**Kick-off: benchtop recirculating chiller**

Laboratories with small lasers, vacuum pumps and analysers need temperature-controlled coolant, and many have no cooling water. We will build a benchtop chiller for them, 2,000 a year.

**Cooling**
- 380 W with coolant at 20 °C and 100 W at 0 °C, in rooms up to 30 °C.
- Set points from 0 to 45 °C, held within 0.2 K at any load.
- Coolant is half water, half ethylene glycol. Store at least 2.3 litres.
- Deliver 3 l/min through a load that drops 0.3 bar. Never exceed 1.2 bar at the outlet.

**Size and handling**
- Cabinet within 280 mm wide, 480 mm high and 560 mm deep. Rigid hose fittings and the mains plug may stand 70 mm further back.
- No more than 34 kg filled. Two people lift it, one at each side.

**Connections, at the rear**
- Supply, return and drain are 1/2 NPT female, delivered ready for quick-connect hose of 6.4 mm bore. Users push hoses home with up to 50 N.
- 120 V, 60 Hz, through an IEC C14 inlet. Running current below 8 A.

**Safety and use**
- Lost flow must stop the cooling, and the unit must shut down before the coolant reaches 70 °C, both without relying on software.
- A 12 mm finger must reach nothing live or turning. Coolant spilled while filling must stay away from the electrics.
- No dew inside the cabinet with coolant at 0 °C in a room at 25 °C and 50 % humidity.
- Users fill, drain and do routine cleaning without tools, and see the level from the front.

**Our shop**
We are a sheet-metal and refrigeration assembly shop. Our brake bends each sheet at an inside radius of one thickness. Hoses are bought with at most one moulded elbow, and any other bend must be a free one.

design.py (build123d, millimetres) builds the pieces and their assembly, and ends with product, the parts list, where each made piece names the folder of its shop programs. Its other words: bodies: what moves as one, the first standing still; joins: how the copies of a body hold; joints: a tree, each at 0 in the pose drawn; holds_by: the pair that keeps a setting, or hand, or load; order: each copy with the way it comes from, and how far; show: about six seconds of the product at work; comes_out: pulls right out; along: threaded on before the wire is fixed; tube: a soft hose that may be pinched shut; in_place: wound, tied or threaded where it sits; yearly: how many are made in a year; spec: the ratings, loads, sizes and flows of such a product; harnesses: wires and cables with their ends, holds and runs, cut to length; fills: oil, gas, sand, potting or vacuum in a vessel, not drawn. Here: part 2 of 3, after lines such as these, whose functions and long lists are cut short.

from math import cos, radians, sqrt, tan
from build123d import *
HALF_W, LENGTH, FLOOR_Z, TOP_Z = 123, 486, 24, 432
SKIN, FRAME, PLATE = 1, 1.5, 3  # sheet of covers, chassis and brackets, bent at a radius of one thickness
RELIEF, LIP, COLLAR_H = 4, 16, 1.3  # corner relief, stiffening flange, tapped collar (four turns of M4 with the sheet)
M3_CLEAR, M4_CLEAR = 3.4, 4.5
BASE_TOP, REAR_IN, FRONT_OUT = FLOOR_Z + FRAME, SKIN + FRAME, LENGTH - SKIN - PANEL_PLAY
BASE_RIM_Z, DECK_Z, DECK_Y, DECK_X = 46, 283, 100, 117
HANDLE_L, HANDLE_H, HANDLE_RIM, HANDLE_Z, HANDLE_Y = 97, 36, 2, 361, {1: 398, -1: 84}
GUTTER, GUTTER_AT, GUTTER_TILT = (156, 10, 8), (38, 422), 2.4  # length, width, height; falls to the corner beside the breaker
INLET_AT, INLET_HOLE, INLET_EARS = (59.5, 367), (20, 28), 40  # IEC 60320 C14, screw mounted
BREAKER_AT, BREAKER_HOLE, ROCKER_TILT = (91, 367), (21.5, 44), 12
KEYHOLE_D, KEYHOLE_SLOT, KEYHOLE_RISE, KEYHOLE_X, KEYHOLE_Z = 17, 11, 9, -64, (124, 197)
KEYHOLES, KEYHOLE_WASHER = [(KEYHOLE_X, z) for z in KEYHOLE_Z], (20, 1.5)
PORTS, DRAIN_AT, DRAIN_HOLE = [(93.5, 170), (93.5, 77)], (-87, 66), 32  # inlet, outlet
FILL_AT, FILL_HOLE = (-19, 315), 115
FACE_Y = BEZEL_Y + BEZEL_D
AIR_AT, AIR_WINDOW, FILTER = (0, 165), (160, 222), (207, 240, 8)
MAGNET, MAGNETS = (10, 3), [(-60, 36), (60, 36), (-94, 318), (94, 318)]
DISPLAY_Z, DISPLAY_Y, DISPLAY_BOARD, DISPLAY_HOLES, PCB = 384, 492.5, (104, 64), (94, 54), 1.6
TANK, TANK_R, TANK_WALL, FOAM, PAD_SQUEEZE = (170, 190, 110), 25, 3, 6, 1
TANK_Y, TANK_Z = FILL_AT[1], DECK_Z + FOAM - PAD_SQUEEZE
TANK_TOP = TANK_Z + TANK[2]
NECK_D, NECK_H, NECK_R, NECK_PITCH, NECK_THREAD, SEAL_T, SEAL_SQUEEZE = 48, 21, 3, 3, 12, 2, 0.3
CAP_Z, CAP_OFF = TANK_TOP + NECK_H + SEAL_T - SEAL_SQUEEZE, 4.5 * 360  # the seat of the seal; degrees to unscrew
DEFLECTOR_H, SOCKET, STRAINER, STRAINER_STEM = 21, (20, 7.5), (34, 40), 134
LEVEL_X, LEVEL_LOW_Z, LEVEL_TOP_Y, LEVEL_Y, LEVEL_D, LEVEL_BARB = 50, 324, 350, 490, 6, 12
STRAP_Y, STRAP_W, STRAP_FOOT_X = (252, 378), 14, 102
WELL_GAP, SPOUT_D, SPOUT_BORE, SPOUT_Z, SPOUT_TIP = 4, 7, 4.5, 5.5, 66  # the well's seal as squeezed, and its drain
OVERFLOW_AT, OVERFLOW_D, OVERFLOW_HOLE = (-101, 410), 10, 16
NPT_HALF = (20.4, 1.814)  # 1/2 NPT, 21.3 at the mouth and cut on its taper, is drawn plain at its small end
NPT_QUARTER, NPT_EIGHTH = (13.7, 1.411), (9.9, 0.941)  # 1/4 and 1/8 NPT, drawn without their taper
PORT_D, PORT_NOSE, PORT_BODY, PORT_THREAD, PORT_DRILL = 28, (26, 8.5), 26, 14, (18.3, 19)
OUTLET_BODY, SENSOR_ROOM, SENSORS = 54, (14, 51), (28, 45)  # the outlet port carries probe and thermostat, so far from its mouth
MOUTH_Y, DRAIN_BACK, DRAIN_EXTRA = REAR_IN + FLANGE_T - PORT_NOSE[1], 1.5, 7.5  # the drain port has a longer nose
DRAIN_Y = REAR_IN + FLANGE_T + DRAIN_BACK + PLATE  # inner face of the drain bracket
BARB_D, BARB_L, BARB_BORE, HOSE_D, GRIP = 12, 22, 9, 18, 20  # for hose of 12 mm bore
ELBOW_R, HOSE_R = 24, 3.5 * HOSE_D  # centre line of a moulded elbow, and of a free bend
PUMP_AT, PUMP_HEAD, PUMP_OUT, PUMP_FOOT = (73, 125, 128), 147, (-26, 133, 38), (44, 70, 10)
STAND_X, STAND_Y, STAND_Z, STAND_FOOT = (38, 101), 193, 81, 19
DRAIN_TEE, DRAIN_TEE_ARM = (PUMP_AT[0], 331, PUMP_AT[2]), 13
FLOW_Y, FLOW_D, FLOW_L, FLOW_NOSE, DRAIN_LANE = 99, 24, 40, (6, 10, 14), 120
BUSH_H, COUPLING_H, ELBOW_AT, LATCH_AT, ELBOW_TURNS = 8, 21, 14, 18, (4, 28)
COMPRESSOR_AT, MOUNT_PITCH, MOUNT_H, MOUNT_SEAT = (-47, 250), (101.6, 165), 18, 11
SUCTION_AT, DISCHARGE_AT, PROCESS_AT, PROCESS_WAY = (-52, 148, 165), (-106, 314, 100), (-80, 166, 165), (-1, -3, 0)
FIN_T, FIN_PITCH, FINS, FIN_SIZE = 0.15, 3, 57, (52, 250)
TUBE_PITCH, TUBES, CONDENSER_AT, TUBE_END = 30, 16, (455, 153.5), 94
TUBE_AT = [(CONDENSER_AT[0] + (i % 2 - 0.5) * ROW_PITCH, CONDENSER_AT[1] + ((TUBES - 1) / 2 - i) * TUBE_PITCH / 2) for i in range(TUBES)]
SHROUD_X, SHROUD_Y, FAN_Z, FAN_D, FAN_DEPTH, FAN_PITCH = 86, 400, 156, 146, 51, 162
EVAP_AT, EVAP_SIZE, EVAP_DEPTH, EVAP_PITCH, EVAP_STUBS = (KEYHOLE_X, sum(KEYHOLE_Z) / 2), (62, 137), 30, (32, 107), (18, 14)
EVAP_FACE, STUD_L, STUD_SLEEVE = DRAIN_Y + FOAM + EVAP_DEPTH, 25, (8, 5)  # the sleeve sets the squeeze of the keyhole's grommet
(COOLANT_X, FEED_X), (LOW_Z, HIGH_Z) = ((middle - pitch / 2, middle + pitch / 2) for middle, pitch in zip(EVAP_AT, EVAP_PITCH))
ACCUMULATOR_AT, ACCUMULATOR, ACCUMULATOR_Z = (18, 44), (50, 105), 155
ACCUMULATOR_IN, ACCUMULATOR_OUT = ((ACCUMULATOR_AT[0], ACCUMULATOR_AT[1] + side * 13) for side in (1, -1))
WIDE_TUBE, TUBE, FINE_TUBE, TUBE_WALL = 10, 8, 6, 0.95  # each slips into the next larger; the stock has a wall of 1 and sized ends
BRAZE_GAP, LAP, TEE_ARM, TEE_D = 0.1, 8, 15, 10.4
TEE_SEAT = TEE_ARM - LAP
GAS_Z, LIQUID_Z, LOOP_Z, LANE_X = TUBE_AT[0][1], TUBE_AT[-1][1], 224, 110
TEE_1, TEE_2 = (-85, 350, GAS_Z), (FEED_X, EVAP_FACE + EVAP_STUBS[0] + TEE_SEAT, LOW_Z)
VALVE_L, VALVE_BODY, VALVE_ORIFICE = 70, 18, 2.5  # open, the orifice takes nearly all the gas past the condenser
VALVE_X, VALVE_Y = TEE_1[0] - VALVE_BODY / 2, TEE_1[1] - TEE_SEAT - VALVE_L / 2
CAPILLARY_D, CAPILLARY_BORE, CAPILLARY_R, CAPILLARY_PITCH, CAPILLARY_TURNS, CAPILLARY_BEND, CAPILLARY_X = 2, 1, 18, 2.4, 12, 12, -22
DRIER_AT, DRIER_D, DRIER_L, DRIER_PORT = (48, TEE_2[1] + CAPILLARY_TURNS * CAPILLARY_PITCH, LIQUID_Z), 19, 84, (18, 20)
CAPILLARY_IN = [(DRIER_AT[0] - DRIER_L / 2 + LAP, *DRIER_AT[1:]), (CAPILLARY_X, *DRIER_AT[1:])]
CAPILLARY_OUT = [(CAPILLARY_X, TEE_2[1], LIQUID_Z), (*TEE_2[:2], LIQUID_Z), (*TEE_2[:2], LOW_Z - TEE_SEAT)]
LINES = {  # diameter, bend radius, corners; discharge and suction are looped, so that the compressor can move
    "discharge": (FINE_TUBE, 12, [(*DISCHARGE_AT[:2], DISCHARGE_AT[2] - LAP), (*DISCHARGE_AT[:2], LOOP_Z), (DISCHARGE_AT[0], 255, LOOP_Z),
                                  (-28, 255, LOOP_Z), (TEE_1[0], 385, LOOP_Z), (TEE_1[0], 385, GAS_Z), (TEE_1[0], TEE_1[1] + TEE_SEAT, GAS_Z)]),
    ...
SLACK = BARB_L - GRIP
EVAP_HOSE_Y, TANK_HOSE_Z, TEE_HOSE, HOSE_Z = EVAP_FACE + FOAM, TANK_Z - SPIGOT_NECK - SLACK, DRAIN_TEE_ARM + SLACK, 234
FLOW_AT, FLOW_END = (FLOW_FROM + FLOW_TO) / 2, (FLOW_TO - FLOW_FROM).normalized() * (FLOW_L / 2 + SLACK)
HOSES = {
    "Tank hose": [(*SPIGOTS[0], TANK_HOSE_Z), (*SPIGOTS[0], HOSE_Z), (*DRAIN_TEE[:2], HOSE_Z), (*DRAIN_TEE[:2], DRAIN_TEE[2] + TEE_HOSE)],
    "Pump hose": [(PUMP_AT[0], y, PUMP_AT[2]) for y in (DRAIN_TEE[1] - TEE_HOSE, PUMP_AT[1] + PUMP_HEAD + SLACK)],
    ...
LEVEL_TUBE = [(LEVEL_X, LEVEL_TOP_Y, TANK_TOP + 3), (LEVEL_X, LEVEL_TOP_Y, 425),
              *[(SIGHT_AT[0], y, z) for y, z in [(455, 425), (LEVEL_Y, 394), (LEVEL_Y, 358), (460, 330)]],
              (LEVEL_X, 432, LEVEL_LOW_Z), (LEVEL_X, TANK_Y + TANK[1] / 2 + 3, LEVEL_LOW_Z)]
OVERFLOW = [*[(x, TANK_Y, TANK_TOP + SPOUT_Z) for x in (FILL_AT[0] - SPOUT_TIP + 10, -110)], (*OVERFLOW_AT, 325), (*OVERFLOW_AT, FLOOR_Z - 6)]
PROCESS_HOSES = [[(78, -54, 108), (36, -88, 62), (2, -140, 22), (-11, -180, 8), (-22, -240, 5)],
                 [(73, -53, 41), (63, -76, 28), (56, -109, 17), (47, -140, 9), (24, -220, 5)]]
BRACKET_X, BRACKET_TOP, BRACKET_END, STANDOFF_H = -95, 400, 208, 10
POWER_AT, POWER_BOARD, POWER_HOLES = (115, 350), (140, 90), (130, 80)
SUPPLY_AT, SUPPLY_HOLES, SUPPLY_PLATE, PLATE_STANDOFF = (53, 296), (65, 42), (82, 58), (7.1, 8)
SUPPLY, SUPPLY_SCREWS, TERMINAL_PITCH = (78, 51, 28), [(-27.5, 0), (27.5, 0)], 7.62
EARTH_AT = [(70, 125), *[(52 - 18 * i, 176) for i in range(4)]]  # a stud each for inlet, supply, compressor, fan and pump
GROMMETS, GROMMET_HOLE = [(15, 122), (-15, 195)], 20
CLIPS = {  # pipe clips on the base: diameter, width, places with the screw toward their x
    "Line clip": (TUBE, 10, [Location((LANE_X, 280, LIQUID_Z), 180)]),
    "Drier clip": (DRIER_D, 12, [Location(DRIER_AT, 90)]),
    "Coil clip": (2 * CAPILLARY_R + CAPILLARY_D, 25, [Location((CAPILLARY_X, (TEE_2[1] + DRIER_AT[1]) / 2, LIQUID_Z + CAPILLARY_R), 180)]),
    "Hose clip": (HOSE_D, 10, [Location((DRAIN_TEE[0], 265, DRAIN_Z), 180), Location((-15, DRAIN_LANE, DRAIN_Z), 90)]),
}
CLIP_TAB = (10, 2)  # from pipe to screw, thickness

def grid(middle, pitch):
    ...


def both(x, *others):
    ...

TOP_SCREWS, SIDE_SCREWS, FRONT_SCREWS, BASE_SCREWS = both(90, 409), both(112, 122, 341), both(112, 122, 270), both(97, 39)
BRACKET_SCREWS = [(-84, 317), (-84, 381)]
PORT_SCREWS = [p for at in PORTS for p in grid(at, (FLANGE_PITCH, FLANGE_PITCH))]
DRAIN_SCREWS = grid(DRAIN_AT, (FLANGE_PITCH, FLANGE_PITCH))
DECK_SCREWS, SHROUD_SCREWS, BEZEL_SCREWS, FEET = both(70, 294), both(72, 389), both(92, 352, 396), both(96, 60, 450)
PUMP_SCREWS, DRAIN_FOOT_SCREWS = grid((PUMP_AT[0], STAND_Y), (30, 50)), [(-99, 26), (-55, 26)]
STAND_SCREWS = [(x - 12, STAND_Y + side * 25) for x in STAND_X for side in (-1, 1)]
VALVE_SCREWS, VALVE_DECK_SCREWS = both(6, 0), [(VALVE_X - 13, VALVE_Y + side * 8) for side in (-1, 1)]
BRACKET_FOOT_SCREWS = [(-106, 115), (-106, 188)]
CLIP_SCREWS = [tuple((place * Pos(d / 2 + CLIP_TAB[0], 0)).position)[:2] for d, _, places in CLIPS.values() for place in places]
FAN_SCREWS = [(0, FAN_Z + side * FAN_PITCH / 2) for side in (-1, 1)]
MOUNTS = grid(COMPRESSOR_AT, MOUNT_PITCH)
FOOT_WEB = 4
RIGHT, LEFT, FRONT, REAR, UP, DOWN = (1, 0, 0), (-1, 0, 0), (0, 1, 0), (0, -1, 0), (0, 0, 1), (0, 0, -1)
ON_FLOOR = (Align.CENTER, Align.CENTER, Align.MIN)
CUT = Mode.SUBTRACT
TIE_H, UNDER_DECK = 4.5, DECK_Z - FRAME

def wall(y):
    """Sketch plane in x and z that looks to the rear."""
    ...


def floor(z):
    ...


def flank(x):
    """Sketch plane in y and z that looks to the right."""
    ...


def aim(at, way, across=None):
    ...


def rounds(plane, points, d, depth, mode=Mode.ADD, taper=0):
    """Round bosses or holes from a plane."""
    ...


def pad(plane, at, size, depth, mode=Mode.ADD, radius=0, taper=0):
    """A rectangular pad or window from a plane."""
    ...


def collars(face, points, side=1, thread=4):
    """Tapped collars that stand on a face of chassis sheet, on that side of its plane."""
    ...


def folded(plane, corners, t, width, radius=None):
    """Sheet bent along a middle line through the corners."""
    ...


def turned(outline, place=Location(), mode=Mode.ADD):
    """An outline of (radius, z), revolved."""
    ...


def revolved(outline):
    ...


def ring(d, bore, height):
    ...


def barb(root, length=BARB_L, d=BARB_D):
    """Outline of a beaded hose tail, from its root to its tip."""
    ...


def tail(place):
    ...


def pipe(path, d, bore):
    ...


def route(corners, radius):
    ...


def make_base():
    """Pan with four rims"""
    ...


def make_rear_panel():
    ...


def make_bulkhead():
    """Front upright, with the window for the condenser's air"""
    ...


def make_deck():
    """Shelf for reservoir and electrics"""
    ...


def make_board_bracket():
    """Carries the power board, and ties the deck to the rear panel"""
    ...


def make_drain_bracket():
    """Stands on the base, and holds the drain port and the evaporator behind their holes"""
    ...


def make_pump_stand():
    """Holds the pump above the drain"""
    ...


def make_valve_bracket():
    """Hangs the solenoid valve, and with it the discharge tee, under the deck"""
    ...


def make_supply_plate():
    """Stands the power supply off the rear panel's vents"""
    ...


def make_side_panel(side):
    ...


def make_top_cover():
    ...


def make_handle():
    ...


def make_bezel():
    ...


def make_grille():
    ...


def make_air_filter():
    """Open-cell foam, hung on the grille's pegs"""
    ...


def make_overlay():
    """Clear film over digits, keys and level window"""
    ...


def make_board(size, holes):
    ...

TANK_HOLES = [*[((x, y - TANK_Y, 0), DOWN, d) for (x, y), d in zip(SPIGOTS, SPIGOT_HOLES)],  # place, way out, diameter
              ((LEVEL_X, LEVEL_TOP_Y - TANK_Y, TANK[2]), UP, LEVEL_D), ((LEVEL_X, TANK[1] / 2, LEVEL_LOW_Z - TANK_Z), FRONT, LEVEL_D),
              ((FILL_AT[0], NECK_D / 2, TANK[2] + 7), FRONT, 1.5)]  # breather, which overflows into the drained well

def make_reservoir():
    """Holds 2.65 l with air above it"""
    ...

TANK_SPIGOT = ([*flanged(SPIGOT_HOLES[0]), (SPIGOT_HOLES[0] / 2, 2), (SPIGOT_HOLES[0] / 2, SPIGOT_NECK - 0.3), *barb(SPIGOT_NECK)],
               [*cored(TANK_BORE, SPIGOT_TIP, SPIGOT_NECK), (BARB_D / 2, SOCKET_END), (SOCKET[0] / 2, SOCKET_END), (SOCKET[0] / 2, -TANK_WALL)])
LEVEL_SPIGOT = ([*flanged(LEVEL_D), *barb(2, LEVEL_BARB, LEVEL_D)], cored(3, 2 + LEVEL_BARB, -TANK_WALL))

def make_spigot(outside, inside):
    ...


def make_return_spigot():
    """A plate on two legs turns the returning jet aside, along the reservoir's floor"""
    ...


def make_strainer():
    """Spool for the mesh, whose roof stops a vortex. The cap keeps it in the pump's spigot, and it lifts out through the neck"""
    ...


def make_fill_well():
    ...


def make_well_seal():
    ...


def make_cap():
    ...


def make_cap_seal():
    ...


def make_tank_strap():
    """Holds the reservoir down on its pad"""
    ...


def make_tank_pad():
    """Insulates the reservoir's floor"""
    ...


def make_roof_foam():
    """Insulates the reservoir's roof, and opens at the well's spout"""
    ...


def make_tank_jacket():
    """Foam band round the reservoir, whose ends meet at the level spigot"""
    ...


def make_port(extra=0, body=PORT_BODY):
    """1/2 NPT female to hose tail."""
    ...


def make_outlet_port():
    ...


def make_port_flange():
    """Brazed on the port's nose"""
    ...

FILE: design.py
# ---------------------------------------------------------------- condenser and lines
def make_shroud():
    """Fan plate whose two legs are the condenser's tube sheets."""
    x, y, low, high = SHROUD_X - FRAME / 2, SHROUD_Y + FRAME / 2, BASE_TOP + FRAME / 2, DECK_Z - 1.5 * FRAME
    end = CONDENSER_AT[0] + FIN_SIZE[0] / 2
    with BuildPart() as shroud:
        folded(floor(CONDENSER_AT[1] - FIN_SIZE[1] / 2 + 1), [(-x, end), (-x, y), (x, y), (x, end)], FRAME, FIN_SIZE[1] - 2)
        folded(flank(RELIEF - SHROUD_X), [(y - 20, low), (y, low), (y, high), (y - 20, high)], FRAME, 2 * (SHROUD_X - RELIEF))
        rounds(wall(SHROUD_Y + FRAME), [(0, FAN_Z)], FAN_D, FRAME, CUT)
        for side in (-1, 1):  # plain collars, into which the tubes are expanded
            collars(flank(side * SHROUD_X), TUBE_AT, side, FIN_BORE)
        collars(wall(SHROUD_Y + FRAME), FAN_SCREWS, -1)
        collars(floor(low + FRAME / 2), SHROUD_SCREWS)
        collars(floor(high - FRAME / 2), SHROUD_SCREWS, -1)
    return shroud.part


FIN_HOLES = [(y - CONDENSER_AT[0], z - CONDENSER_AT[1]) for y, z in TUBE_AT]
FIN_STACK, FIN_BORE = (FINS - 1) * FIN_PITCH + FIN_T, WIDE_TUBE - 0.08  # the tubes are expanded into the collars


def make_fin_pack():
    with BuildPart() as pack:
        with Locations(*[(0, 0, i * FIN_PITCH) for i in range(FINS)]):
            Box(*FIN_SIZE, FIN_T, align=ON_FLOOR)
        rounds(Plane.XY, FIN_HOLES, FIN_BORE + 2 * FIN_T, FIN_STACK)
        rounds(Plane.XY, FIN_HOLES, FIN_BORE, FIN_STACK, CUT)
    return pack.part


HAIRPIN_LEG, RETURN_LEG = TUBE_END + SHROUD_X + 2, LAP + 4


def make_u_bend(d, leg):
    """Hairpin or return bend, with its open ends on x = 0."""
    r = TUBE_PITCH / 2
    with BuildLine() as path:
        Line((0, -r), (leg, -r))
        ThreePointArc((leg, -r), (leg + r, 0), (leg, r))
        Line((leg, r), (0, r))
    return pipe(path.wire(), d, d - 2 * TUBE_WALL)


def make_line(name):
    d, radius, corners = LINES[name]
    return pipe(route(corners, radius), d, d - 2 * TUBE_WALL)


def make_capillary():
    """Wound between its two leads; the coil clip grips each turn."""
    start = Vector(CAPILLARY_IN[-1])
    helix = aim(start + (0, 0, CAPILLARY_R), REAR, DOWN) * Helix(CAPILLARY_PITCH, CAPILLARY_TURNS * CAPILLARY_PITCH, CAPILLARY_R, lefthand=True)
    leads = [pipe(route(corners, CAPILLARY_BEND), CAPILLARY_D, CAPILLARY_BORE) for corners in (CAPILLARY_IN, CAPILLARY_OUT)]
    with BuildPart() as coil:
        with BuildSketch(Plane(start, z_dir=LEFT)):
            Circle(CAPILLARY_D / 2)
            Circle(CAPILLARY_BORE / 2, mode=CUT)
        sweep(path=helix, is_frenet=True)
        add(leads)
    return coil.part


# ---------------------------------------------------------------- bought parts
def make_pan_screw(d, length, head, height):
    with BuildPart() as screw:
        Cylinder(head / 2, height, align=ON_FLOOR)
        fillet(screw.edges().sort_by(Axis.Z)[-1], 0.55 * height)
        rounds(Plane.XY, [(0, 0)], d, -length)
        for size in [(0.55 * head, 0.12 * head), (0.12 * head, 0.55 * head)]:
            pad(floor(height), (0, 0), size, -0.5 * height, CUT)
    return screw.part


def hexagon(z, flats, height, mode=Mode.ADD):
    with BuildPart(mode=Mode.PRIVATE) as prism:
        with BuildSketch(floor(z)):
            RegularPolygon(flats / 2, 6, major_radius=False)
        extrude(amount=height)
    add(prism.part, mode=mode)


def make_socket_screw(length):
    with BuildPart() as screw:
        turned([(0, -length), (2, -length), (2, 0), (3.5, 0), (3.5, 4), (0, 4)])
        hexagon(2, 3, 2, CUT)
    return screw.part


def make_nut(d, flats, height):
    with BuildPart() as nut:
        hexagon(0, flats, height)
        rounds(Plane.XY, [(0, 0)], d, height, CUT)
    return nut.part


def make_lock_nut():
    with BuildPart() as nut:
        hexagon(0, 10, 5.2)
        Cylinder(4.5, 7, align=ON_FLOOR)
        rounds(Plane.XY, [(0, 0)], 6, 7, CUT)
    return nut.part


def make_dome_nut():
    with BuildPart() as nut:
        Cylinder(4.75, 12, align=ON_FLOOR)
        fillet(nut.edges().sort_by(Axis.Z)[-1], 4.5)
        hexagon(0, 10, 5)
        rounds(Plane.XY, [(0, 0)], 6, 8, CUT)
    return nut.part


def make_grommet(bore, hole, outside, below, groove, above):
    """Its groove starts at z = 0."""
    r, h, top = outside / 2, hole / 2, groove + above
    return revolved([(bore / 2, -below), (r, -below), (r, 0), (h, 0), (h, groove), (r, groove), (r, top), (bore / 2, top)])


def make_foot():
    return revolved([(6, 0), (13, 0), (16, FLOOR_Z), (2.2, FLOOR_Z), (2.2, FLOOR_Z - FOOT_WEB), (6, FLOOR_Z - FOOT_WEB)])


def stub(mouth, way, tube, length):
    """A solder stub with the socket for that tube."""
    end = Plane(mouth, z_dir=way)
    rounds(end, [(0, 0)], tube + 2, -length)
    rounds(end, [(0, 0)], tube + BRAZE_GAP, -LAP - 1, CUT)


def make_compressor():
    """About the middle of its feet, with heights from the bench"""
    suction, discharge, process = (Vector(at) - COMPRESSOR_AT for at in (SUCTION_AT, DISCHARGE_AT, PROCESS_AT))
    plate = BASE_TOP + MOUNT_SEAT
    with BuildPart() as unit:
        with BuildSketch(floor(plate + 2)):
            SlotOverall(166, 130, rotation=90)
        extrude(amount=165)
        fillet(unit.edges().filter_by(Plane.XY), 48)
        with BuildSketch(floor(138)):  # the shell's seam
            SlotOverall(170, 134, rotation=90)
        extrude(amount=6)
        pad(floor(plate), (0, 0), (MOUNT_PITCH[0] + 24, MOUNT_PITCH[1] + 24), 3, radius=12)
        rounds(floor(plate), grid((0, 0), MOUNT_PITCH), 16, 3, CUT)
        pad(wall(-60), (17, 124), (40, 48), 50, radius=4)  # shut cover of terminals, start relay and overload; the leads leave under it
        rounds(Plane(discharge - (0, 0, 16), z_dir=(4, -3, 0)), [(0, 0)], 6, 20)
        stub(discharge, UP, FINE_TUBE, 20)
        stub(suction, REAR, TUBE, 35)
        stub(process, PROCESS_WAY, FINE_TUBE, 25)
    return unit.part


def make_access_valve():
    """Schrader valve with its cap, on a tail that is long enough to pinch off."""
    with BuildPart() as valve:
        turned([(0, 0), (3, 0), (3, 70), (5.5, 70), (5.5, 82), (7, 82), (7, 94), (0, 94)])
        hexagon(70, 12, 6)
        rounds(Plane.XY, [(0, 0)], 4, 76, CUT)
    return valve.part


def make_evaporator():
    """Brazed plates in counterflow; their channels are drawn as one passage a side"""
    back = EVAP_FACE - EVAP_DEPTH
    with BuildPart() as unit:
        pad(wall(EVAP_FACE), EVAP_AT, EVAP_SIZE, EVAP_DEPTH, radius=12)
        rounds(wall(back), KEYHOLES, 6, STUD_L)
        for z in (LOW_Z, HIGH_Z):
            turned([(0, 0), *barb(0, FOAM + GRIP), (0, FOAM + GRIP)], aim((COOLANT_X, EVAP_FACE, z), FRONT))
        rounds(wall(EVAP_FACE), [(FEED_X, LOW_Z)], FINE_TUBE, -EVAP_STUBS[0])
        stub((FEED_X, EVAP_FACE + EVAP_STUBS[1], HIGH_Z), FRONT, TUBE, EVAP_STUBS[1])
        for x, bores in [(COOLANT_X, (BARB_BORE, BARB_BORE)), (FEED_X, (FINE_TUBE - 2, TUBE - 2))]:
            pad(wall(EVAP_FACE - 3), (x, EVAP_AT[1]), (22, EVAP_PITCH[1] + 12), EVAP_DEPTH - 6, CUT, radius=6)
            for z, bore in zip((LOW_Z, HIGH_Z), bores):
                rounds(wall(EVAP_FACE - 4), [(x, z)], bore, -40, CUT)
    return unit.part


def accumulator_can(over=0):
    with BuildPart() as can:
        rounds(floor(BASE_TOP + FOAM - over), [ACCUMULATOR_AT], ACCUMULATOR[0] + 2 * over, ACCUMULATOR[1] + 2 * over)
        fillet(can.edges().filter_by(GeomType.CIRCLE), 6 + over)
    return can.part


def make_accumulator():
    """Holds the whole charge as liquid; the U tube with its oil hole isn't drawn"""
    outside, hollow = accumulator_can(), accumulator_can(-1.5)
    with BuildPart() as unit:
        add(outside)
        rounds(floor(BASE_TOP + FOAM), [ACCUMULATOR_AT], 6, -16)
        for at in (ACCUMULATOR_IN, ACCUMULATOR_OUT):
            stub((*at, ACCUMULATOR_Z), UP, TUBE, 25)
            rounds(floor(ACCUMULATOR_Z), [at], TUBE - 2, -25, CUT)
        add(hollow, mode=CUT)
    return unit.part


def make_fan_frame():
    """z runs from the shroud to the rear."""
    with BuildPart() as frame:
        Cylinder(86, FAN_DEPTH, align=ON_FLOOR)
        Box(FAN_D + 4, 172, FAN_DEPTH, align=ON_FLOOR, mode=Mode.INTERSECT)
        Cylinder(FAN_D / 2, FAN_DEPTH, align=ON_FLOOR, mode=CUT)
        rounds(floor(FAN_DEPTH), [(0, 0)], 60, -6)
        for size in [(FAN_D + 2, 6), (6, FAN_D + 2)]:
            pad(floor(FAN_DEPTH), (0, 0), size, -4)
        turned([(0, 3), (7, 3), (7, 4.9), (5, 4.9), (5, 44.1), (7, 44.1), (7, 45), (0, 45)])
        rounds(Plane.XY, [(0, -FAN_PITCH / 2), (0, FAN_PITCH / 2)], M4_CLEAR, FAN_DEPTH, CUT)
    return frame.part


def make_fan_rotor():
    with BuildPart() as rotor:
        with PolarLocations(48, 5), Locations(Location((0, 0, 24), (35, 0, 0))):
            Box(60, 46, 1.6)
        Cylinder(FAN_D / 2 - 2, FAN_DEPTH, align=ON_FLOOR, mode=Mode.INTERSECT)
        rounds(floor(5), [(0, 0)], 60, 39)
        rounds(floor(5), [(0, 0)], 10.1, 39, CUT)
    return rotor.part


PUMP_THREADS = [(x - PUMP_AT[0], y - PUMP_AT[1]) for x, y in PUMP_SCREWS]


def make_pump():
    """Motor, magnet housing and volute along +y."""
    x, y, z = PUMP_OUT
    with BuildPart() as pump:
        turned([(0, 0), (34, 0), (38, 4), (38, 100), (32, 100), (32, 120), (41, 120), (41, 143), (37, PUMP_HEAD), (0, PUMP_HEAD)], aim((0, 0, 0), FRONT))
        tail(aim((0, PUMP_HEAD, 0), FRONT))
        rounds(Plane.XY, [(x, y)], 18, z)
        tail(Pos(PUMP_OUT))
        sole, middle = floor(STAND_Z - PUMP_AT[2]), (0, STAND_Y - PUMP_AT[1])
        pad(sole, middle, PUMP_FOOT[:2], PUMP_FOOT[2], radius=4)
        pad(sole, middle, (24, 60), 18)
        rounds(sole, PUMP_THREADS, 4, PUMP_FOOT[2], CUT)
        rounds(wall(y + 6), [(0, 0)], 66, 12, CUT)
        rounds(wall(y), [(0, 0)], BARB_BORE, -40, CUT)
        rounds(Plane.XY, [(x, y)], BARB_BORE, z + BARB_L, CUT)
    return pump.part


def make_flow_switch():
    with BuildPart() as unit:
        Cylinder(FLOW_D / 2, FLOW_L)
        chamfer(unit.edges().filter_by(GeomType.CIRCLE), 2)
        rounds(Plane.XZ, [(0, FLOW_NOSE[1])], FLOW_NOSE[0], -FLOW_NOSE[2])  # for the reed's leads
        for way in (UP, DOWN):
            tail(aim(Vector(way) * FLOW_L / 2, way))
        Cylinder(BARB_BORE / 2, FLOW_L + 2 * BARB_L, mode=CUT)
    return unit.part


def make_drain_tee():
    arms = [aim((0, 0, 0), way) for way in (UP, DOWN, REAR)]
    with BuildPart() as tee:
        for arm, d in zip(arms, (HOSE_D, HOSE_D, HOSE_D - 2)):
            turned([(0, 0), (d / 2, 0), (d / 2, DRAIN_TEE_ARM), *barb(DRAIN_TEE_ARM), (0, DRAIN_TEE_ARM + BARB_L)], arm)
        Cylinder(BARB_BORE / 2 + 1, DRAIN_TEE_ARM, mode=CUT)
        for arm in arms:
            rounds(Plane(arm), [(0, 0)], BARB_BORE, DRAIN_TEE_ARM + BARB_L, CUT)
    return tee.part


SENSOR_THREAD, SENSOR_HEAD = 7.5, 10


def make_sensor(d, reach):
    """Probe or thermostat, 1/8 NPT, with its tip in the coolant."""
    with BuildPart() as sensor:
        rounds(Plane.XY, [(0, 0)], d, -reach)
        rounds(Plane.XY, [(0, 0)], NPT_EIGHTH[0], -SENSOR_THREAD)
        hexagon(0, 11, SENSOR_HEAD)
    return sensor.part


def make_tee(rear, branch):
    """Solder tee, with its run along y and its branch along +x."""
    with BuildPart() as tee:
        rounds(wall(TEE_ARM), [(0, 0)], TEE_D, 2 * TEE_ARM)
        rounds(Plane.YZ, [(0, 0)], 10, TEE_ARM)
        rounds(wall(TEE_SEAT), [(0, 0)], 6, 2 * TEE_SEAT, CUT)
        rounds(Plane.YZ, [(0, 0)], 5.6, TEE_ARM, CUT)
        for way, d in [(REAR, rear), (FRONT, FINE_TUBE), (RIGHT, branch)]:
            rounds(Plane(Vector(way) * TEE_ARM, z_dir=way), [(0, 0)], d + BRAZE_GAP, -LAP, CUT)
    return tee.part


def make_valve():
    with BuildPart() as valve:
        rounds(wall(VALVE_L / 2), [(0, 0)], TUBE, VALVE_L)
        Box(VALVE_BODY, 22, VALVE_BODY)
        pad(flank(VALVE_BODY / 2), (0, 0), (26, 24), 34, radius=4)  # coil
        rounds(wall(VALVE_L / 2), [(0, 0)], VALVE_ORIFICE, VALVE_L, CUT)
        for side in (-1, 1):
            rounds(wall(-side), [(0, 0)], FINE_TUBE + BRAZE_GAP, side * VALVE_L / 2, CUT)
        rounds(flank(-VALVE_BODY / 2), VALVE_SCREWS, 4, 5.2, CUT)
    return valve.part


def make_drier():
    """Along z, with its service port toward +x."""
    end, fine, r, (port_z, port_x) = DRIER_L / 2, (CAPILLARY_D + BRAZE_GAP) / 2, DRIER_D / 2, DRIER_PORT
    with BuildPart() as drier:
        turned([(fine, -end), (2.2, -end), (2.2, 8 - end), (r, 18 - end), (r, end - 16), (5, end - 8), (5, end),
                (4.05, end), (4.05, end - 9), (8.6, end - 17), (8.6, 19 - end), (fine, 9 - end)])
        stub((port_x, 0, port_z), RIGHT, FINE_TUBE, port_x - 8)
        rounds(Plane.YZ, [(0, port_z)], FINE_TUBE - 2, port_x, CUT)
    return drier.part


PRESSURE_SWITCH_L = 46


def make_pressure_switch():
    return revolved([(2, 0), (3, 0), (3, 22), (9, 22), (9, PRESSURE_SWITCH_L), (0, PRESSURE_SWITCH_L), (0, 24), (2, 24)])


def make_clip(d, width, places):
    drop, screw = places[0].position.Z - BASE_TOP, d / 2 + CLIP_TAB[0]
    with BuildPart() as clip:
        pad(floor(-drop), (0, 0), (d + 3, width), drop + sqrt(0.8 * d))  # each jaw catches by 0.8
        pad(floor(-drop), (screw / 2 + 3, 0), (screw + 6, width), CLIP_TAB[1])
        rounds(wall(width / 2), [(0, 0)], d, width, CUT)
        rounds(floor(-drop), [(screw, 0)], M4_CLEAR, CLIP_TAB[1], CUT)
    return clip.part


def hose_path(name):
    return route(HOSES[name], [ELBOW_R] + [HOSE_R] * (len(HOSES[name]) - 3))


def make_hose(name):
    return pipe(hose_path(name), HOSE_D, BARB_D)


def make_overflow_tube():
    return pipe(route(OVERFLOW, 25), OVERFLOW_D, SPOUT_D - 0.1)  # its bore of 6 is drawn as stretched over the spout


def make_level_tube():
    return pipe(route(LEVEL_TUBE, 13), 9, LEVEL_D)  # its bore of 5 is drawn as stretched over the spigots


def make_process_hose(port):
    elbow = Plane(ELBOWS[port])
    with BuildLine() as path:
        Spline(*[elbow.from_local_coords((0, -down, ELBOW_AT)) for down in (11, 16, 22)], *PROCESS_HOSES[port],
               tangents=(-elbow.y_dir, (-0.2, -1, 0)))
    return pipe(path.wire(), 9.5, 6.4)


def make_hose_clamp(hose_d, width):
    """Ear clamp, closed into the hose."""
    with BuildPart() as clamp:
        Cylinder(hose_d / 2 + 0.4, width)
        pad(flank(hose_d / 2 - 1), (0, 0), (5, width), 3.5)
        Cylinder(hose_d / 2 - 0.3, width, mode=CUT)
    return clamp.part


def make_bush():
    """1/2 NPT male to 1/4 NPT female; z = 0 at the port's mouth."""
    with BuildPart() as bush:
        hexagon(3, 22, BUSH_H - 3)
        turned([(0, 3), (11, 3), (12.5, 3.8), (12.5, BUSH_H - 0.8), (11, BUSH_H), (0, BUSH_H)], mode=Mode.INTERSECT)
        rounds(floor(3), [(0, 0)], NPT_HALF[0], -13)
        rounds(floor(BUSH_H), [(0, 0)], NPT_QUARTER[0], -11, CUT)
        rounds(floor(BUSH_H), [(0, 0)], 11, -18, CUT)
    return bush.part


def make_coupling():
    """Valved body with a 1/4 NPT male thread; z = 0 at the bush's face, y up."""
    with BuildPart() as body:
        turned([(0, -8), (NPT_QUARTER[0] / 2, -8), (NPT_QUARTER[0] / 2, 2), (8, 2), (8, 15), (9.5, 16), (9.5, COUPLING_H), (0, COUPLING_H)])
        hexagon(2, 17.5, 7)
        rounds(floor(COUPLING_H), [(0, 0)], 12, -13, CUT)
        rounds(floor(COUPLING_H), [(0, 0)], 6.4, -30, CUT)
        pad(floor(LATCH_AT), (0, 0), (15, 22), 1, CUT)
    return body.part


def make_latch():
    with BuildPart() as latch:
        pad(floor(LATCH_AT), (0, 1), (15, 22), 1, radius=2)
        rounds(floor(LATCH_AT), [(0, 1)], 13, 1, CUT)
        rounds(wall(12), [(0, LATCH_AT - 4)], 13, 1)  # thumb pad
    return latch.part


def make_elbow():
    """Insert with a tail for 6.4 mm hose; z = 0 at the body's mouth, y up."""
    groove = LATCH_AT - COUPLING_H
    with BuildPart() as elbow:
        turned([(0, -12), (5, -12), (6, -10), (6, groove - 0.1), (5.3, groove - 0.1), (5.3, groove + 1.2), (6, groove + 1.2), (6, 0),
                (8.5, 0), (8.5, 2), (7.8, 2), (7.8, 18), (6.8, 19), (0, 19)])
        down = aim((0, 0, ELBOW_AT), REAR)
        turned([(0, 0), (4.8, 0), (4.8, 11), *barb(11, 12, 6.4), (0, 23)], down)
        rounds(floor(-12), [(0, 0)], 6.4, ELBOW_AT + 15, CUT)
        rounds(Plane(down), [(0, 0)], 4.8, 23, CUT)
    return elbow.part


INLET_TABS = [(-3, 7), (4, 0), (-3, -7)]  # live, earth, neutral
BREAKER_TABS = grid((0, 0), (11, 26))


def make_inlet():
    """IEC 60320 C14; z points out of the panel and y up."""
    with BuildPart() as inlet:
        with BuildSketch() as flange:
            Polygon((12, -15), (12, 15), (4, 25), (-4, 25), (-12, 15), (-12, -15), (-4, -25), (4, -25), align=None)
            fillet(flange.vertices(), 3)
        extrude(amount=3)
        pad(Plane.XY, (0, 0), [v - 0.4 for v in INLET_HOLE], -17, radius=2)
        pad(floor(3), (0, 0), (16.2, 24.2), -17, CUT, radius=2)
        rounds(Plane.XY, [(0, -INLET_EARS / 2), (0, INLET_EARS / 2)], M3_CLEAR, 3, CUT)
        for at in INLET_TABS:
            pad(floor(-17), at, (6.3, 0.8), -8)
    return inlet.part


PLUG_BODY, PLUG_END, PLUG_DROOP = (17, 25), 29, 14


def plug_tail():
    return Location((0, 0, PLUG_END - 2), (PLUG_DROOP, 0, 0))


def make_plug():
    """IEC 60320 C13; z = 0 at the inlet's mouth."""
    with BuildPart() as relief:
        turned([(0, 0), (7.5, 0), (5.8, 29), (0, 29)])
        for i in range(4):
            with Locations((0, 0, 8 + 5.5 * i)), PolarLocations(7.5, 2, 90 * i):
                Box(6, 14, 2.5, mode=CUT)
    with BuildPart() as plug:
        pad(Plane.XY, (0, 0), (16, 24), -17, radius=2)
        pad(Plane.XY, (0, 0), PLUG_BODY, 15, radius=2)
        pad(floor(15), (0, 0), PLUG_BODY, PLUG_END - 19, radius=3, taper=8)
        pad(floor(PLUG_END - 4), (0, 0), (18, 23), 4, radius=3)
        add(plug_tail() * relief.part)
    return plug.part


RETAINER_SCREW = (-16, 2.3, 9.5)


def make_retainer():
    """Band clamp on the inlet's screws; z = 0 on the inlet's flange."""
    x, y, z = RETAINER_SCREW
    with BuildPart() as clamp:
        pad(floor(z - 5), (0, 0), [v + 1.6 for v in PLUG_BODY], 10, radius=2.8)
        for side in (-1, 1):
            edge = side * (PLUG_BODY[1] / 2 + 0.4)
            folded(flank(-5), [(side * 24, 0.4), (edge, 0.4), (edge, z)], 0.8, 10)
        pad(wall(y), (x + 1.5, z), (13, 9.8), 2 * y + 1, radius=2)
        pad(Plane.XY, (0, 0), PLUG_BODY, 20, CUT, radius=2)
        pad(Plane.XY, (x, 0), (20, 3), 20, CUT)
        rounds(Plane.XY, [(0, -INLET_EARS / 2), (0, INLET_EARS / 2)], M3_CLEAR, 1, CUT)
        rounds(wall(y), [(x, z)], M3_CLEAR, y, CUT)
        rounds(wall(0), [(x, z)], 3, 5, CUT)
    return clamp.part


def make_breaker():
    """z points out of the panel and y up."""
    with BuildPart() as body:
        pad(Plane.XY, (0, 0), (25, 49), 2, radius=1, taper=15)
        pad(Plane.XY, (0, 0), [v - 0.3 for v in BREAKER_HOLE], -36)
        pad(floor(-FRAME - 0.1), (0, 0), (10, BREAKER_HOLE[1] + 1), -5, taper=8)  # snap wings
        pad(floor(2), (0, 0), (18, 30), -12, CUT)
        rounds(flank(-9), [(0, 0)], 3, 18)
        for at in BREAKER_TABS:
            pad(floor(-36), at, (6.3, 0.8), -8)
    return body.part


def make_rocker():
    with BuildPart() as rocker:
        with BuildSketch(Plane.YZ):
            with BuildLine():
                Polyline((-13, 7), (-13, -3), (13, -3), (13, 7))
                ThreePointArc((13, 7), (0, 5), (-13, 7))
            make_face()
        extrude(amount=8.8, both=True)
        rounds(flank(-9), [(0, 0)], 3.1, 18, CUT)
    return rocker.part


def make_gutter():
    """Leads a spill along the top cover's rear rim; z points out of the rim and y up."""
    length, width, height = GUTTER
    with BuildPart() as channel:
        pad(Plane.XY, (0, 0), (length, height), width)
        pad(floor(1), (0, 1), (length, height), width - 2, CUT)
    return channel.part


def make_tie_mount():
    with BuildPart() as mount:
        pad(Plane.XY, (0, 0), (19, 19), 1.5, radius=2)
        pad(Plane.XY, (0, 0), (9, 7), TIE_H)
        pad(floor(1.5), (0, 0), (5, 7), 1.6, CUT)
    return mount.part


def make_supply():
    with BuildPart() as unit:
        pad(Plane.XY, (0, 0), SUPPLY[:2], SUPPLY[2], radius=1)
        rounds(Plane.XY, SUPPLY_SCREWS, 3, 3.5, CUT)
    return unit.part


# ---------------------------------------------------------------- closed-cell foam on all that runs cold
def make_hose_foam(name):
    return pipe(hose_path(name), HOSE_D + 2 * FOAM, HOSE_D)


def make_line_foam(name):
    d, radius, corners = LINES[name]
    return pipe(route(corners, radius), d + 2 * FOAM, d)


def make_tee_foam(d, below, above, branch):
    """Round an upright tee with its branch to the rear."""
    with BuildPart() as wrap:
        for over, mode in [(2 * FOAM, Mode.ADD), (0, CUT)]:
            rounds(floor(-below), [(0, 0)], d + over, below + above, mode)
            rounds(wall(0), [(0, 0)], d + over - 0.2, branch, mode)
    return wrap.part


def make_flow_foam():
    with BuildPart() as sleeve:
        Cylinder(FLOW_D / 2 + FOAM, FLOW_L + 2 * SLACK)
        Cylinder(FLOW_D / 2, FLOW_L + 2 * SLACK, mode=CUT)
        rounds(Plane.XZ, [(0, FLOW_NOSE[1])], FLOW_NOSE[0], -FLOW_D, CUT)
    return sleeve.part


def make_port_foam(body, sensors=()):
    with BuildPart() as sleeve:
        add(Pos(0, 0, PORT_NOSE[1]) * ring(PORT_D + 2 * FOAM, PORT_D, body + SLACK - PORT_NOSE[1]))
        for z in sensors:
            rounds(Plane.XZ, [(0, z)], 13, PORT_D, CUT)
    return sleeve.part


def make_pump_foam():
    (x, y, z), face = PUMP_OUT, PUMP_HEAD + FOAM
    with BuildPart() as wrap:
        rounds(wall(face), [(0, 0)], 82 + 2 * FOAM, face - 120 + FOAM)
        rounds(Plane.XY, [(x, y)], HOSE_D + 2 * FOAM, z + SLACK)
        turned([(0, 0), (32, 0), (32, 120), (41, 120), (41, PUMP_HEAD), (HOSE_D / 2, PUMP_HEAD), (HOSE_D / 2, face), (0, face)], aim((0, 0, 0), FRONT), CUT)
        rounds(Plane.XY, [(x, y)], HOSE_D, z + SLACK, CUT)
        rounds(floor(z + SLACK), [(x, y)], HOSE_D + 2 * FOAM + 0.2, BARB_L, CUT)
    return wrap.part


def make_evaporator_foam():
    with BuildPart() as jacket:
        pad(wall(EVAP_FACE + FOAM), EVAP_AT, [v + 2 * FOAM for v in EVAP_SIZE], EVAP_DEPTH + 2 * FOAM, radius=12 + FOAM)
        pad(wall(EVAP_FACE), EVAP_AT, EVAP_SIZE, EVAP_DEPTH, CUT, radius=12)
        rounds(wall(EVAP_FACE), grid(EVAP_AT, EVAP_PITCH), BARB_D, -FOAM, CUT)
        rounds(wall(DRAIN_Y), KEYHOLES, 12, -FOAM, CUT)
    return jacket.part


def make_accumulator_foam():
    outside, can = accumulator_can(FOAM), accumulator_can()
    with BuildPart() as wrap:
        add(outside)
        add(can, mode=CUT)
        rounds(floor(ACCUMULATOR_Z), [ACCUMULATOR_IN, ACCUMULATOR_OUT], TUBE + 2, -25, CUT)
        rounds(floor(BASE_TOP), [ACCUMULATOR_AT], 12, FOAM, CUT)
    return wrap.part


# ---------------------------------------------------------------- places
def on_wall(points, y, way=REAR):
    return [aim((x, y, z), way, RIGHT) for x, z in points]


def on_floor(points, z, way=UP):
    return [aim((x, y, z), way, RIGHT) for x, y in points]


def on_tank(holes):
    return [aim(Vector(at) + (0, TANK_Y, TANK_Z), way, RIGHT) for at, way, _ in holes]


def on_ports(out, way=REAR, extra=DRAIN_EXTRA):
    """Inlet, outlet and drain, so far outside their mouths."""
    return on_wall(PORTS, MOUTH_Y - out, way) + on_wall([DRAIN_AT], MOUTH_Y + DRAIN_BACK - extra - out, way)


def on_ends(corners, inset):
    ways = [(Vector(a), (Vector(b) - Vector(a)).normalized()) for a, b in (corners[:2], corners[:-3:-1])]
    return [aim(at + way * inset, way) for at, way in ways]


def across_tubes(first, x, way):
    """U bends from each second tube to the next."""
    pairs = [(Vector(x, *a), Vector(x, *b)) for a, b in zip(TUBE_AT[first::2], TUBE_AT[first + 1::2])]
    return [aim((a + b) / 2, Vector(way).cross(b - a), way) for a, b in pairs]


ELBOWS = [place * Rot(0, 0, -turn) for place, turn in zip(on_ports(BUSH_H + COUPLING_H), ELBOW_TURNS)]
INLET = aim((INLET_AT[0], SKIN, INLET_AT[1]), REAR, RIGHT)
MOUTH = INLET * Pos(0, 0, 3)
BREAKER = aim((BREAKER_AT[0], SKIN, BREAKER_AT[1]), REAR, RIGHT)
FAN = aim((0, SHROUD_Y, FAN_Z), REAR, RIGHT)
OUTLET = on_ports(0, FRONT)[1]

PROBE, THERMOSTAT = (OUTLET * aim((0, -PORT_D / 2 - 1.5, z), REAR, RIGHT) for z in SENSORS)
FLOW = aim(FLOW_AT, FLOW_END, FRONT)
FLOW_LEAD = FLOW * aim((0, 0, FLOW_NOSE[1]), FRONT)
DRIER = aim(DRIER_AT, RIGHT, REAR)
PRESSURE_SWITCH = DRIER * aim((DRIER_PORT[1] - LAP, 0, DRIER_PORT[0]), RIGHT)
SUPPLY_SEAT = aim((SUPPLY_AT[0], REAR_IN + PLATE_STANDOFF[1], SUPPLY_AT[1]), FRONT, LEFT)
BOARD_X = BRACKET_X + STANDOFF_H
SCREWS = {  # ISO 7045 M4x6, by the step that drives them
    "shroud": on_floor(SHROUD_SCREWS, FLOOR_Z, DOWN),
    "clips": on_floor(CLIP_SCREWS, BASE_TOP + CLIP_TAB[1]),
    "ports": on_wall(PORT_SCREWS, SKIN),
    "supply": on_wall(grid(SUPPLY_AT, SUPPLY_HOLES), SKIN),
    "rear panel": on_wall(BASE_SCREWS, SKIN),
    "deck": on_floor(SHROUD_SCREWS, DECK_Z),
    "bracket foot": on_floor(BRACKET_FOOT_SCREWS, DECK_Z + FRAME),
    "bracket": on_wall(BRACKET_SCREWS, SKIN),
    "bulkhead": on_wall(BASE_SCREWS + DECK_SCREWS, FRONT_OUT, FRONT),
    "straps": on_floor(both(STRAP_FOOT_X, *STRAP_Y), DECK_Z + SKIN),
    "sides": on_wall(SIDE_SCREWS, 0),
    "sides front": on_wall(FRONT_SCREWS, LENGTH, FRONT),
    "top": on_wall(TOP_SCREWS, 0),
}
PLATE_SCREWS = {  # ISO 7045 M4x8
    "drain port": on_wall(DRAIN_SCREWS, DRAIN_Y, FRONT),
    "drain foot": on_floor(DRAIN_FOOT_SCREWS, FLOOR_Z, DOWN),
    "stand": on_floor(STAND_SCREWS, FLOOR_Z, DOWN),
    "valve": [aim((VALVE_X - PLATE, VALVE_Y + y, GAS_Z), LEFT) for y, _ in VALVE_SCREWS],
    "valve bracket": on_floor(VALVE_DECK_SCREWS, DECK_Z),
}
LOCK_T, LUG_T = 0.5, 1
LOCKS = {  # toothed washers hold what shakes, and bite through zinc and powder coat to earth each sheet
    **{step: SCREWS[step] for step in ("shroud", "supply", "rear panel", "deck", "bracket foot", "bracket", "bulkhead", "sides", "top")},
    **PLATE_SCREWS,
    "pump": on_floor(PUMP_SCREWS, STAND_Z - PLATE, DOWN),
    "fan": on_wall(FAN_SCREWS, SHROUD_Y - FAN_DEPTH),
    "earth": on_floor(EARTH_AT, DECK_Z + LUG_T),
}
ON_LOCKS = {step: [place * Pos(0, 0, LOCK_T) for place in places] for step, places in LOCKS.items()}

if __name__ == "__main__":
    def copies(piece, places):
        return [place * piece for place in places]

    def clips(name):
        return copies(make_clip(*CLIPS[name]), CLIPS[name][2])

    assembly = Compound(children=[
        Location() * make_base(),  # Base-1
        Location() * make_rear_panel(),  # Rear panel-1
        Location() * make_bulkhead(),  # Bulkhead-1
        Location() * make_deck(),  # Deck-1
        Location() * make_board_bracket(),  # Board bracket-1
        Location() * make_drain_bracket(),  # Drain bracket-1
        Location() * make_pump_stand(),  # Pump stand-1
        Location() * make_valve_bracket(),  # Valve bracket-1
        Location() * make_side_panel(1),  # Right panel-1
        Location() * make_side_panel(-1),  # Left panel-1
        Location() * make_top_cover(),  # Top cover-1
        aim((GUTTER_AT[0], 0, GUTTER_AT[1]), REAR, RIGHT) * Rot(0, 0, -GUTTER_TILT) * make_gutter(),  # Gutter-1
        *copies(make_handle(), [aim((s * HALF_W, HANDLE_Y[s], HANDLE_Z), (s, 0, 0), (0, s, 0)) for s in (1, -1)]),  # Pocket handle
        *copies(make_foot(), on_floor(FEET, 0)),  # Foot
        Location() * make_bezel(),  # Bezel-1
        Location() * make_grille(),  # Grille-1
        *copies(ring(MAGNET[0], 0, MAGNET[1]), on_wall(MAGNETS, FRONT_OUT, FRONT)),  # Magnet
        *copies(make_air_filter(), on_wall([AIR_AT], FRONT_OUT, FRONT)),  # Air filter
        aim((0, FACE_Y, DISPLAY_Z), FRONT, LEFT) * make_overlay(),  # Overlay-1
        aim((0, DISPLAY_Y, DISPLAY_Z), FRONT, LEFT) * make_board(DISPLAY_BOARD, DISPLAY_HOLES),  # Display board-1
        aim((BOARD_X, *POWER_AT), RIGHT, FRONT) * make_board(POWER_BOARD, POWER_HOLES),  # Power board-1
        Pos(0, TANK_Y, TANK_Z) * make_reservoir(),  # Reservoir-1
        on_tank(TANK_HOLES)[0] * make_spigot(*TANK_SPIGOT),  # Tank spigot-1
        on_tank(TANK_HOLES)[1] * Rot(0, 0, -60) * make_return_spigot(),  # Return spigot-1
        *copies(make_spigot(*LEVEL_SPIGOT), on_tank(TANK_HOLES[2:4])),  # Level spigot
        Pos(*FILL_AT, TANK_Z + TANK_WALL) * make_strainer(),  # Strainer-1
        Pos(*FILL_AT, TANK_Z + TANK_WALL + 1) * ring(STRAINER[0] + 0.8, STRAINER[0] - 0.08, STRAINER[1]),  # Strainer mesh-1
        Pos(*FILL_AT, TANK_TOP) * make_fill_well(),  # Fill well-1
        Pos(*FILL_AT, TOP_Z - SKIN - FOAM) * make_well_seal(),  # Well seal-1
        Location() * make_overflow_tube(),  # Overflow tube-1
        on_ends(OVERFLOW, 5)[0] * make_hose_clamp(OVERFLOW_D, 4),  # Overflow clamp-1
        *copies(make_grommet(OVERFLOW_D, OVERFLOW_HOLE, 20, 2, FRAME, 2), [Pos(*OVERFLOW_AT, z) for z in (FLOOR_Z, UNDER_DECK)]),  # Overflow grommet
        Pos(*FILL_AT, CAP_Z) * make_cap(),  # Cap-1
        Pos(*FILL_AT, CAP_Z - SEAL_T) * make_cap_seal(),  # Cap seal-1
        *copies(make_tank_strap(), [Pos(0, y, DECK_Z) for y in STRAP_Y]),  # Tank strap
        Pos(0, TANK_Y, DECK_Z) * make_tank_pad(),  # Tank pad-1
        Pos(0, TANK_Y, DECK_Z) * make_tank_jacket(),  # Tank jacket-1
        Pos(0, TANK_Y, TANK_TOP) * make_roof_foam(),  # Roof foam-1
        on_ports(0, FRONT)[0] * make_port(),  # Port-1
        OUTLET * make_outlet_port(),  # Outlet port-1
        on_ports(0, FRONT)[2] * make_port(DRAIN_EXTRA),  # Drain port-1
        *copies(make_port_flange(), on_ports(-PORT_NOSE[1], extra=0)),  # Port flange
        Location() * make_shroud(),  # Shroud-1
        aim((-FIN_STACK / 2, *CONDENSER_AT), RIGHT, FRONT) * make_fin_pack(),  # Fin pack-1
        *copies(make_u_bend(WIDE_TUBE, HAIRPIN_LEG), across_tubes(0, TUBE_END, LEFT)),  # Hairpin
        *copies(make_u_bend(TUBE, RETURN_LEG), across_tubes(1, TUBE_END - LAP, RIGHT)),  # Return bend
        Location() * make_line("discharge"),  # Discharge line-1
        Location() * make_line("hot gas"),  # Hot gas line-1
        Location() * make_line("liquid"),  # Liquid line-1
        Location() * make_line("bypass"),  # Bypass line-1
        Location() * make_line("evaporator"),  # Evaporator line-1
        Location() * make_line("suction"),  # Suction line-1
        Location() * make_capillary(),  # Capillary-1
        Location() * make_evaporator(),  # Evaporator-1
        Location() * make_accumulator(),  # Accumulator-1
        *copies(ring(12, 6.4, FOAM), on_wall(KEYHOLES, DRAIN_Y, FRONT) + on_floor([ACCUMULATOR_AT], BASE_TOP)),  # Cold spacer
        *copies(make_nut(6, 10, 3), on_wall(KEYHOLES, DRAIN_Y - PLATE)),  # Evaporator nut
        aim(PROCESS_AT, PROCESS_WAY) * Pos(0, 0, -LAP) * make_access_valve(),  # Access valve-1
        Pos(*COMPRESSOR_AT) * make_compressor(),  # Compressor-1
        *copies(make_grommet(9, 16, 22, MOUNT_SEAT, 3, MOUNT_H - MOUNT_SEAT - 3), on_floor(MOUNTS, BASE_TOP + MOUNT_SEAT)),  # Compressor grommet
        *copies(ring(9, 6.4, MOUNT_H), on_floor(MOUNTS, BASE_TOP)),  # Mount sleeve
        *copies(ring(6, 0, 30), on_floor(MOUNTS, FLOOR_Z)),  # Mount stud
        *copies(ring(18, 6.4, 1.6), on_floor(MOUNTS, BASE_TOP + MOUNT_H)),  # Mount washer
        *copies(make_lock_nut(), on_floor(MOUNTS, BASE_TOP + MOUNT_H + 1.6) + on_floor([ACCUMULATOR_AT], FLOOR_Z, DOWN)),  # Mount nut
        FAN * make_fan_frame(),  # Fan-1
        FAN * make_fan_rotor(),  # Fan rotor-1
        *copies(make_socket_screw(55), ON_LOCKS["fan"]),  # Fan screw
        Pos(TEE_1) * make_tee(TUBE, TUBE),  # Discharge tee-1
        aim(TEE_2, LEFT, REAR) * make_tee(CAPILLARY_D, FINE_TUBE),  # Feed tee-1
        Pos(TEE_1[0], VALVE_Y, GAS_Z) * make_valve(),  # Solenoid valve-1
        DRIER * make_drier(),  # Filter drier-1
        PRESSURE_SWITCH * make_pressure_switch(),  # Pressure switch-1
        *clips("Line clip"),  # Line clip
        *clips("Drier clip"),  # Drier clip
        *clips("Coil clip"),  # Coil clip
        *clips("Hose clip"),  # Hose clip
        Pos(PUMP_AT) * make_pump(),  # Pump-1
        *copies(make_socket_screw(12), ON_LOCKS["pump"]),  # Pump screw
        Pos(DRAIN_TEE) * make_drain_tee(),  # Drain tee-1
        FLOW * make_flow_switch(),  # Flow switch-1
        PROBE * make_sensor(3, 13),  # Probe-1
        THERMOSTAT * make_sensor(6, 11),  # Thermostat-1
        Location() * make_hose("Tank hose"),  # Tank hose-1
        Location() * make_hose("Pump hose"),  # Pump hose-1
        Location() * make_hose("Pressure hose"),  # Pressure hose-1
        Location() * make_hose("Cold hose"),  # Cold hose-1
        Location() * make_hose("Outlet hose"),  # Outlet hose-1
        Location() * make_hose("Return hose"),  # Return hose-1
        Location() * make_hose("Drain hose"),  # Drain hose-1
        *copies(make_hose_clamp(HOSE_D, 7), [place for corners in HOSES.values() for place in on_ends(corners, 8)]),  # Hose clamp
        Location() * make_hose_foam("Tank hose"),  # Tank hose foam-1
        Location() * make_hose_foam("Pressure hose"),  # Pressure hose foam-1
        Location() * make_hose_foam("Cold hose"),  # Cold hose foam-1
        Location() * make_hose_foam("Outlet hose"),  # Outlet hose foam-1
        Location() * make_hose_foam("Return hose"),  # Return hose foam-1
        Location() * make_line_foam("evaporator"),  # Evaporator line foam-1
        Location() * make_line_foam("suction"),  # Suction line foam-1
        FLOW * make_flow_foam(),  # Flow switch foam-1
        on_ports(0, FRONT)[0] * make_port_foam(PORT_BODY),  # Port foam-1
        OUTLET * make_port_foam(OUTLET_BODY, SENSORS),  # Outlet port foam-1
        Pos(PUMP_AT) * make_pump_foam(),  # Pump foam-1
        Pos(DRAIN_TEE) * make_tee_foam(HOSE_D, TEE_HOSE + GRIP, TEE_HOSE, DRAIN_TEE[1] - PUMP_AT[1] - PUMP_HEAD - FOAM),  # Drain tee foam-1
        Pos(TEE_2) * make_tee_foam(TEE_D, TEE_ARM + FOAM, TEE_ARM + FOAM, TEE_2[1] - EVAP_HOSE_Y),  # Feed tee foam-1
        Location() * make_evaporator_foam(),  # Evaporator foam-1
        Location() * make_accumulator_foam(),  # Accumulator foam-1
        Location() * make_level_tube(),  # Level tube-1
        *copies(make_hose_clamp(9, 4), on_ends(LEVEL_TUBE, 3)),  # Level clamp
        *copies(make_grommet(STUD_SLEEVE[0], KEYHOLE_D, KEYHOLE_WASHER[0], 1.5, FRAME, 1), on_wall(KEYHOLES, REAR_IN)),  # Keyhole grommet
        *copies(ring(KEYHOLE_WASHER[0], 8.4, KEYHOLE_WASHER[1]), on_wall(KEYHOLES, STUD_SLEEVE[1])),  # Inner washer
        *copies(ring(STUD_SLEEVE[0], 6.2, STUD_SLEEVE[1]), on_wall(KEYHOLES, STUD_SLEEVE[1])),  # Stud sleeve
        *copies(ring(KEYHOLE_WASHER[0], 6.4, KEYHOLE_WASHER[1]), on_wall(KEYHOLES, 0)),  # Outer washer
        *copies(make_dome_nut(), on_wall(KEYHOLES, -KEYHOLE_WASHER[1])),  # Dome nut
        *copies(make_bush(), on_ports(0)),  # Reducing bush
        *copies(make_coupling(), on_ports(BUSH_H)),  # Coupling
        *copies(make_latch(), on_ports(BUSH_H)),  # Coupling latch
        ELBOWS[0] * make_elbow(),  # Inlet elbow-1
        ELBOWS[1] * make_elbow(),  # Outlet elbow-1
        Location() * make_process_hose(0),  # Process return hose-1
        Location() * make_process_hose(1),  # Process supply hose-1
        INLET * make_inlet(),  # Mains inlet-1
        MOUTH * make_retainer(),  # Plug retainer-1
        MOUTH * make_plug(),  # Cord plug-1
        BREAKER * make_breaker(),  # Breaker-1
        BREAKER * Rot(-ROCKER_TILT, 0, 0) * make_rocker(),  # Rocker-1
        SUPPLY_SEAT * make_supply(),  # Power supply-1
        SUPPLY_SEAT * Pos(0, 0, -FRAME) * make_supply_plate(),  # Supply plate-1
        *copies(ring(PLATE_STANDOFF[0], 4, PLATE_STANDOFF[1]), on_wall(grid(SUPPLY_AT, SUPPLY_HOLES), SUPPLY_SEAT.position.Y)),  # Plate standoff
        *copies(make_grommet(14, GROMMET_HOLE, 25, 2, FRAME, 2), on_floor(GROMMETS, DECK_Z - FRAME)),  # Wire grommet
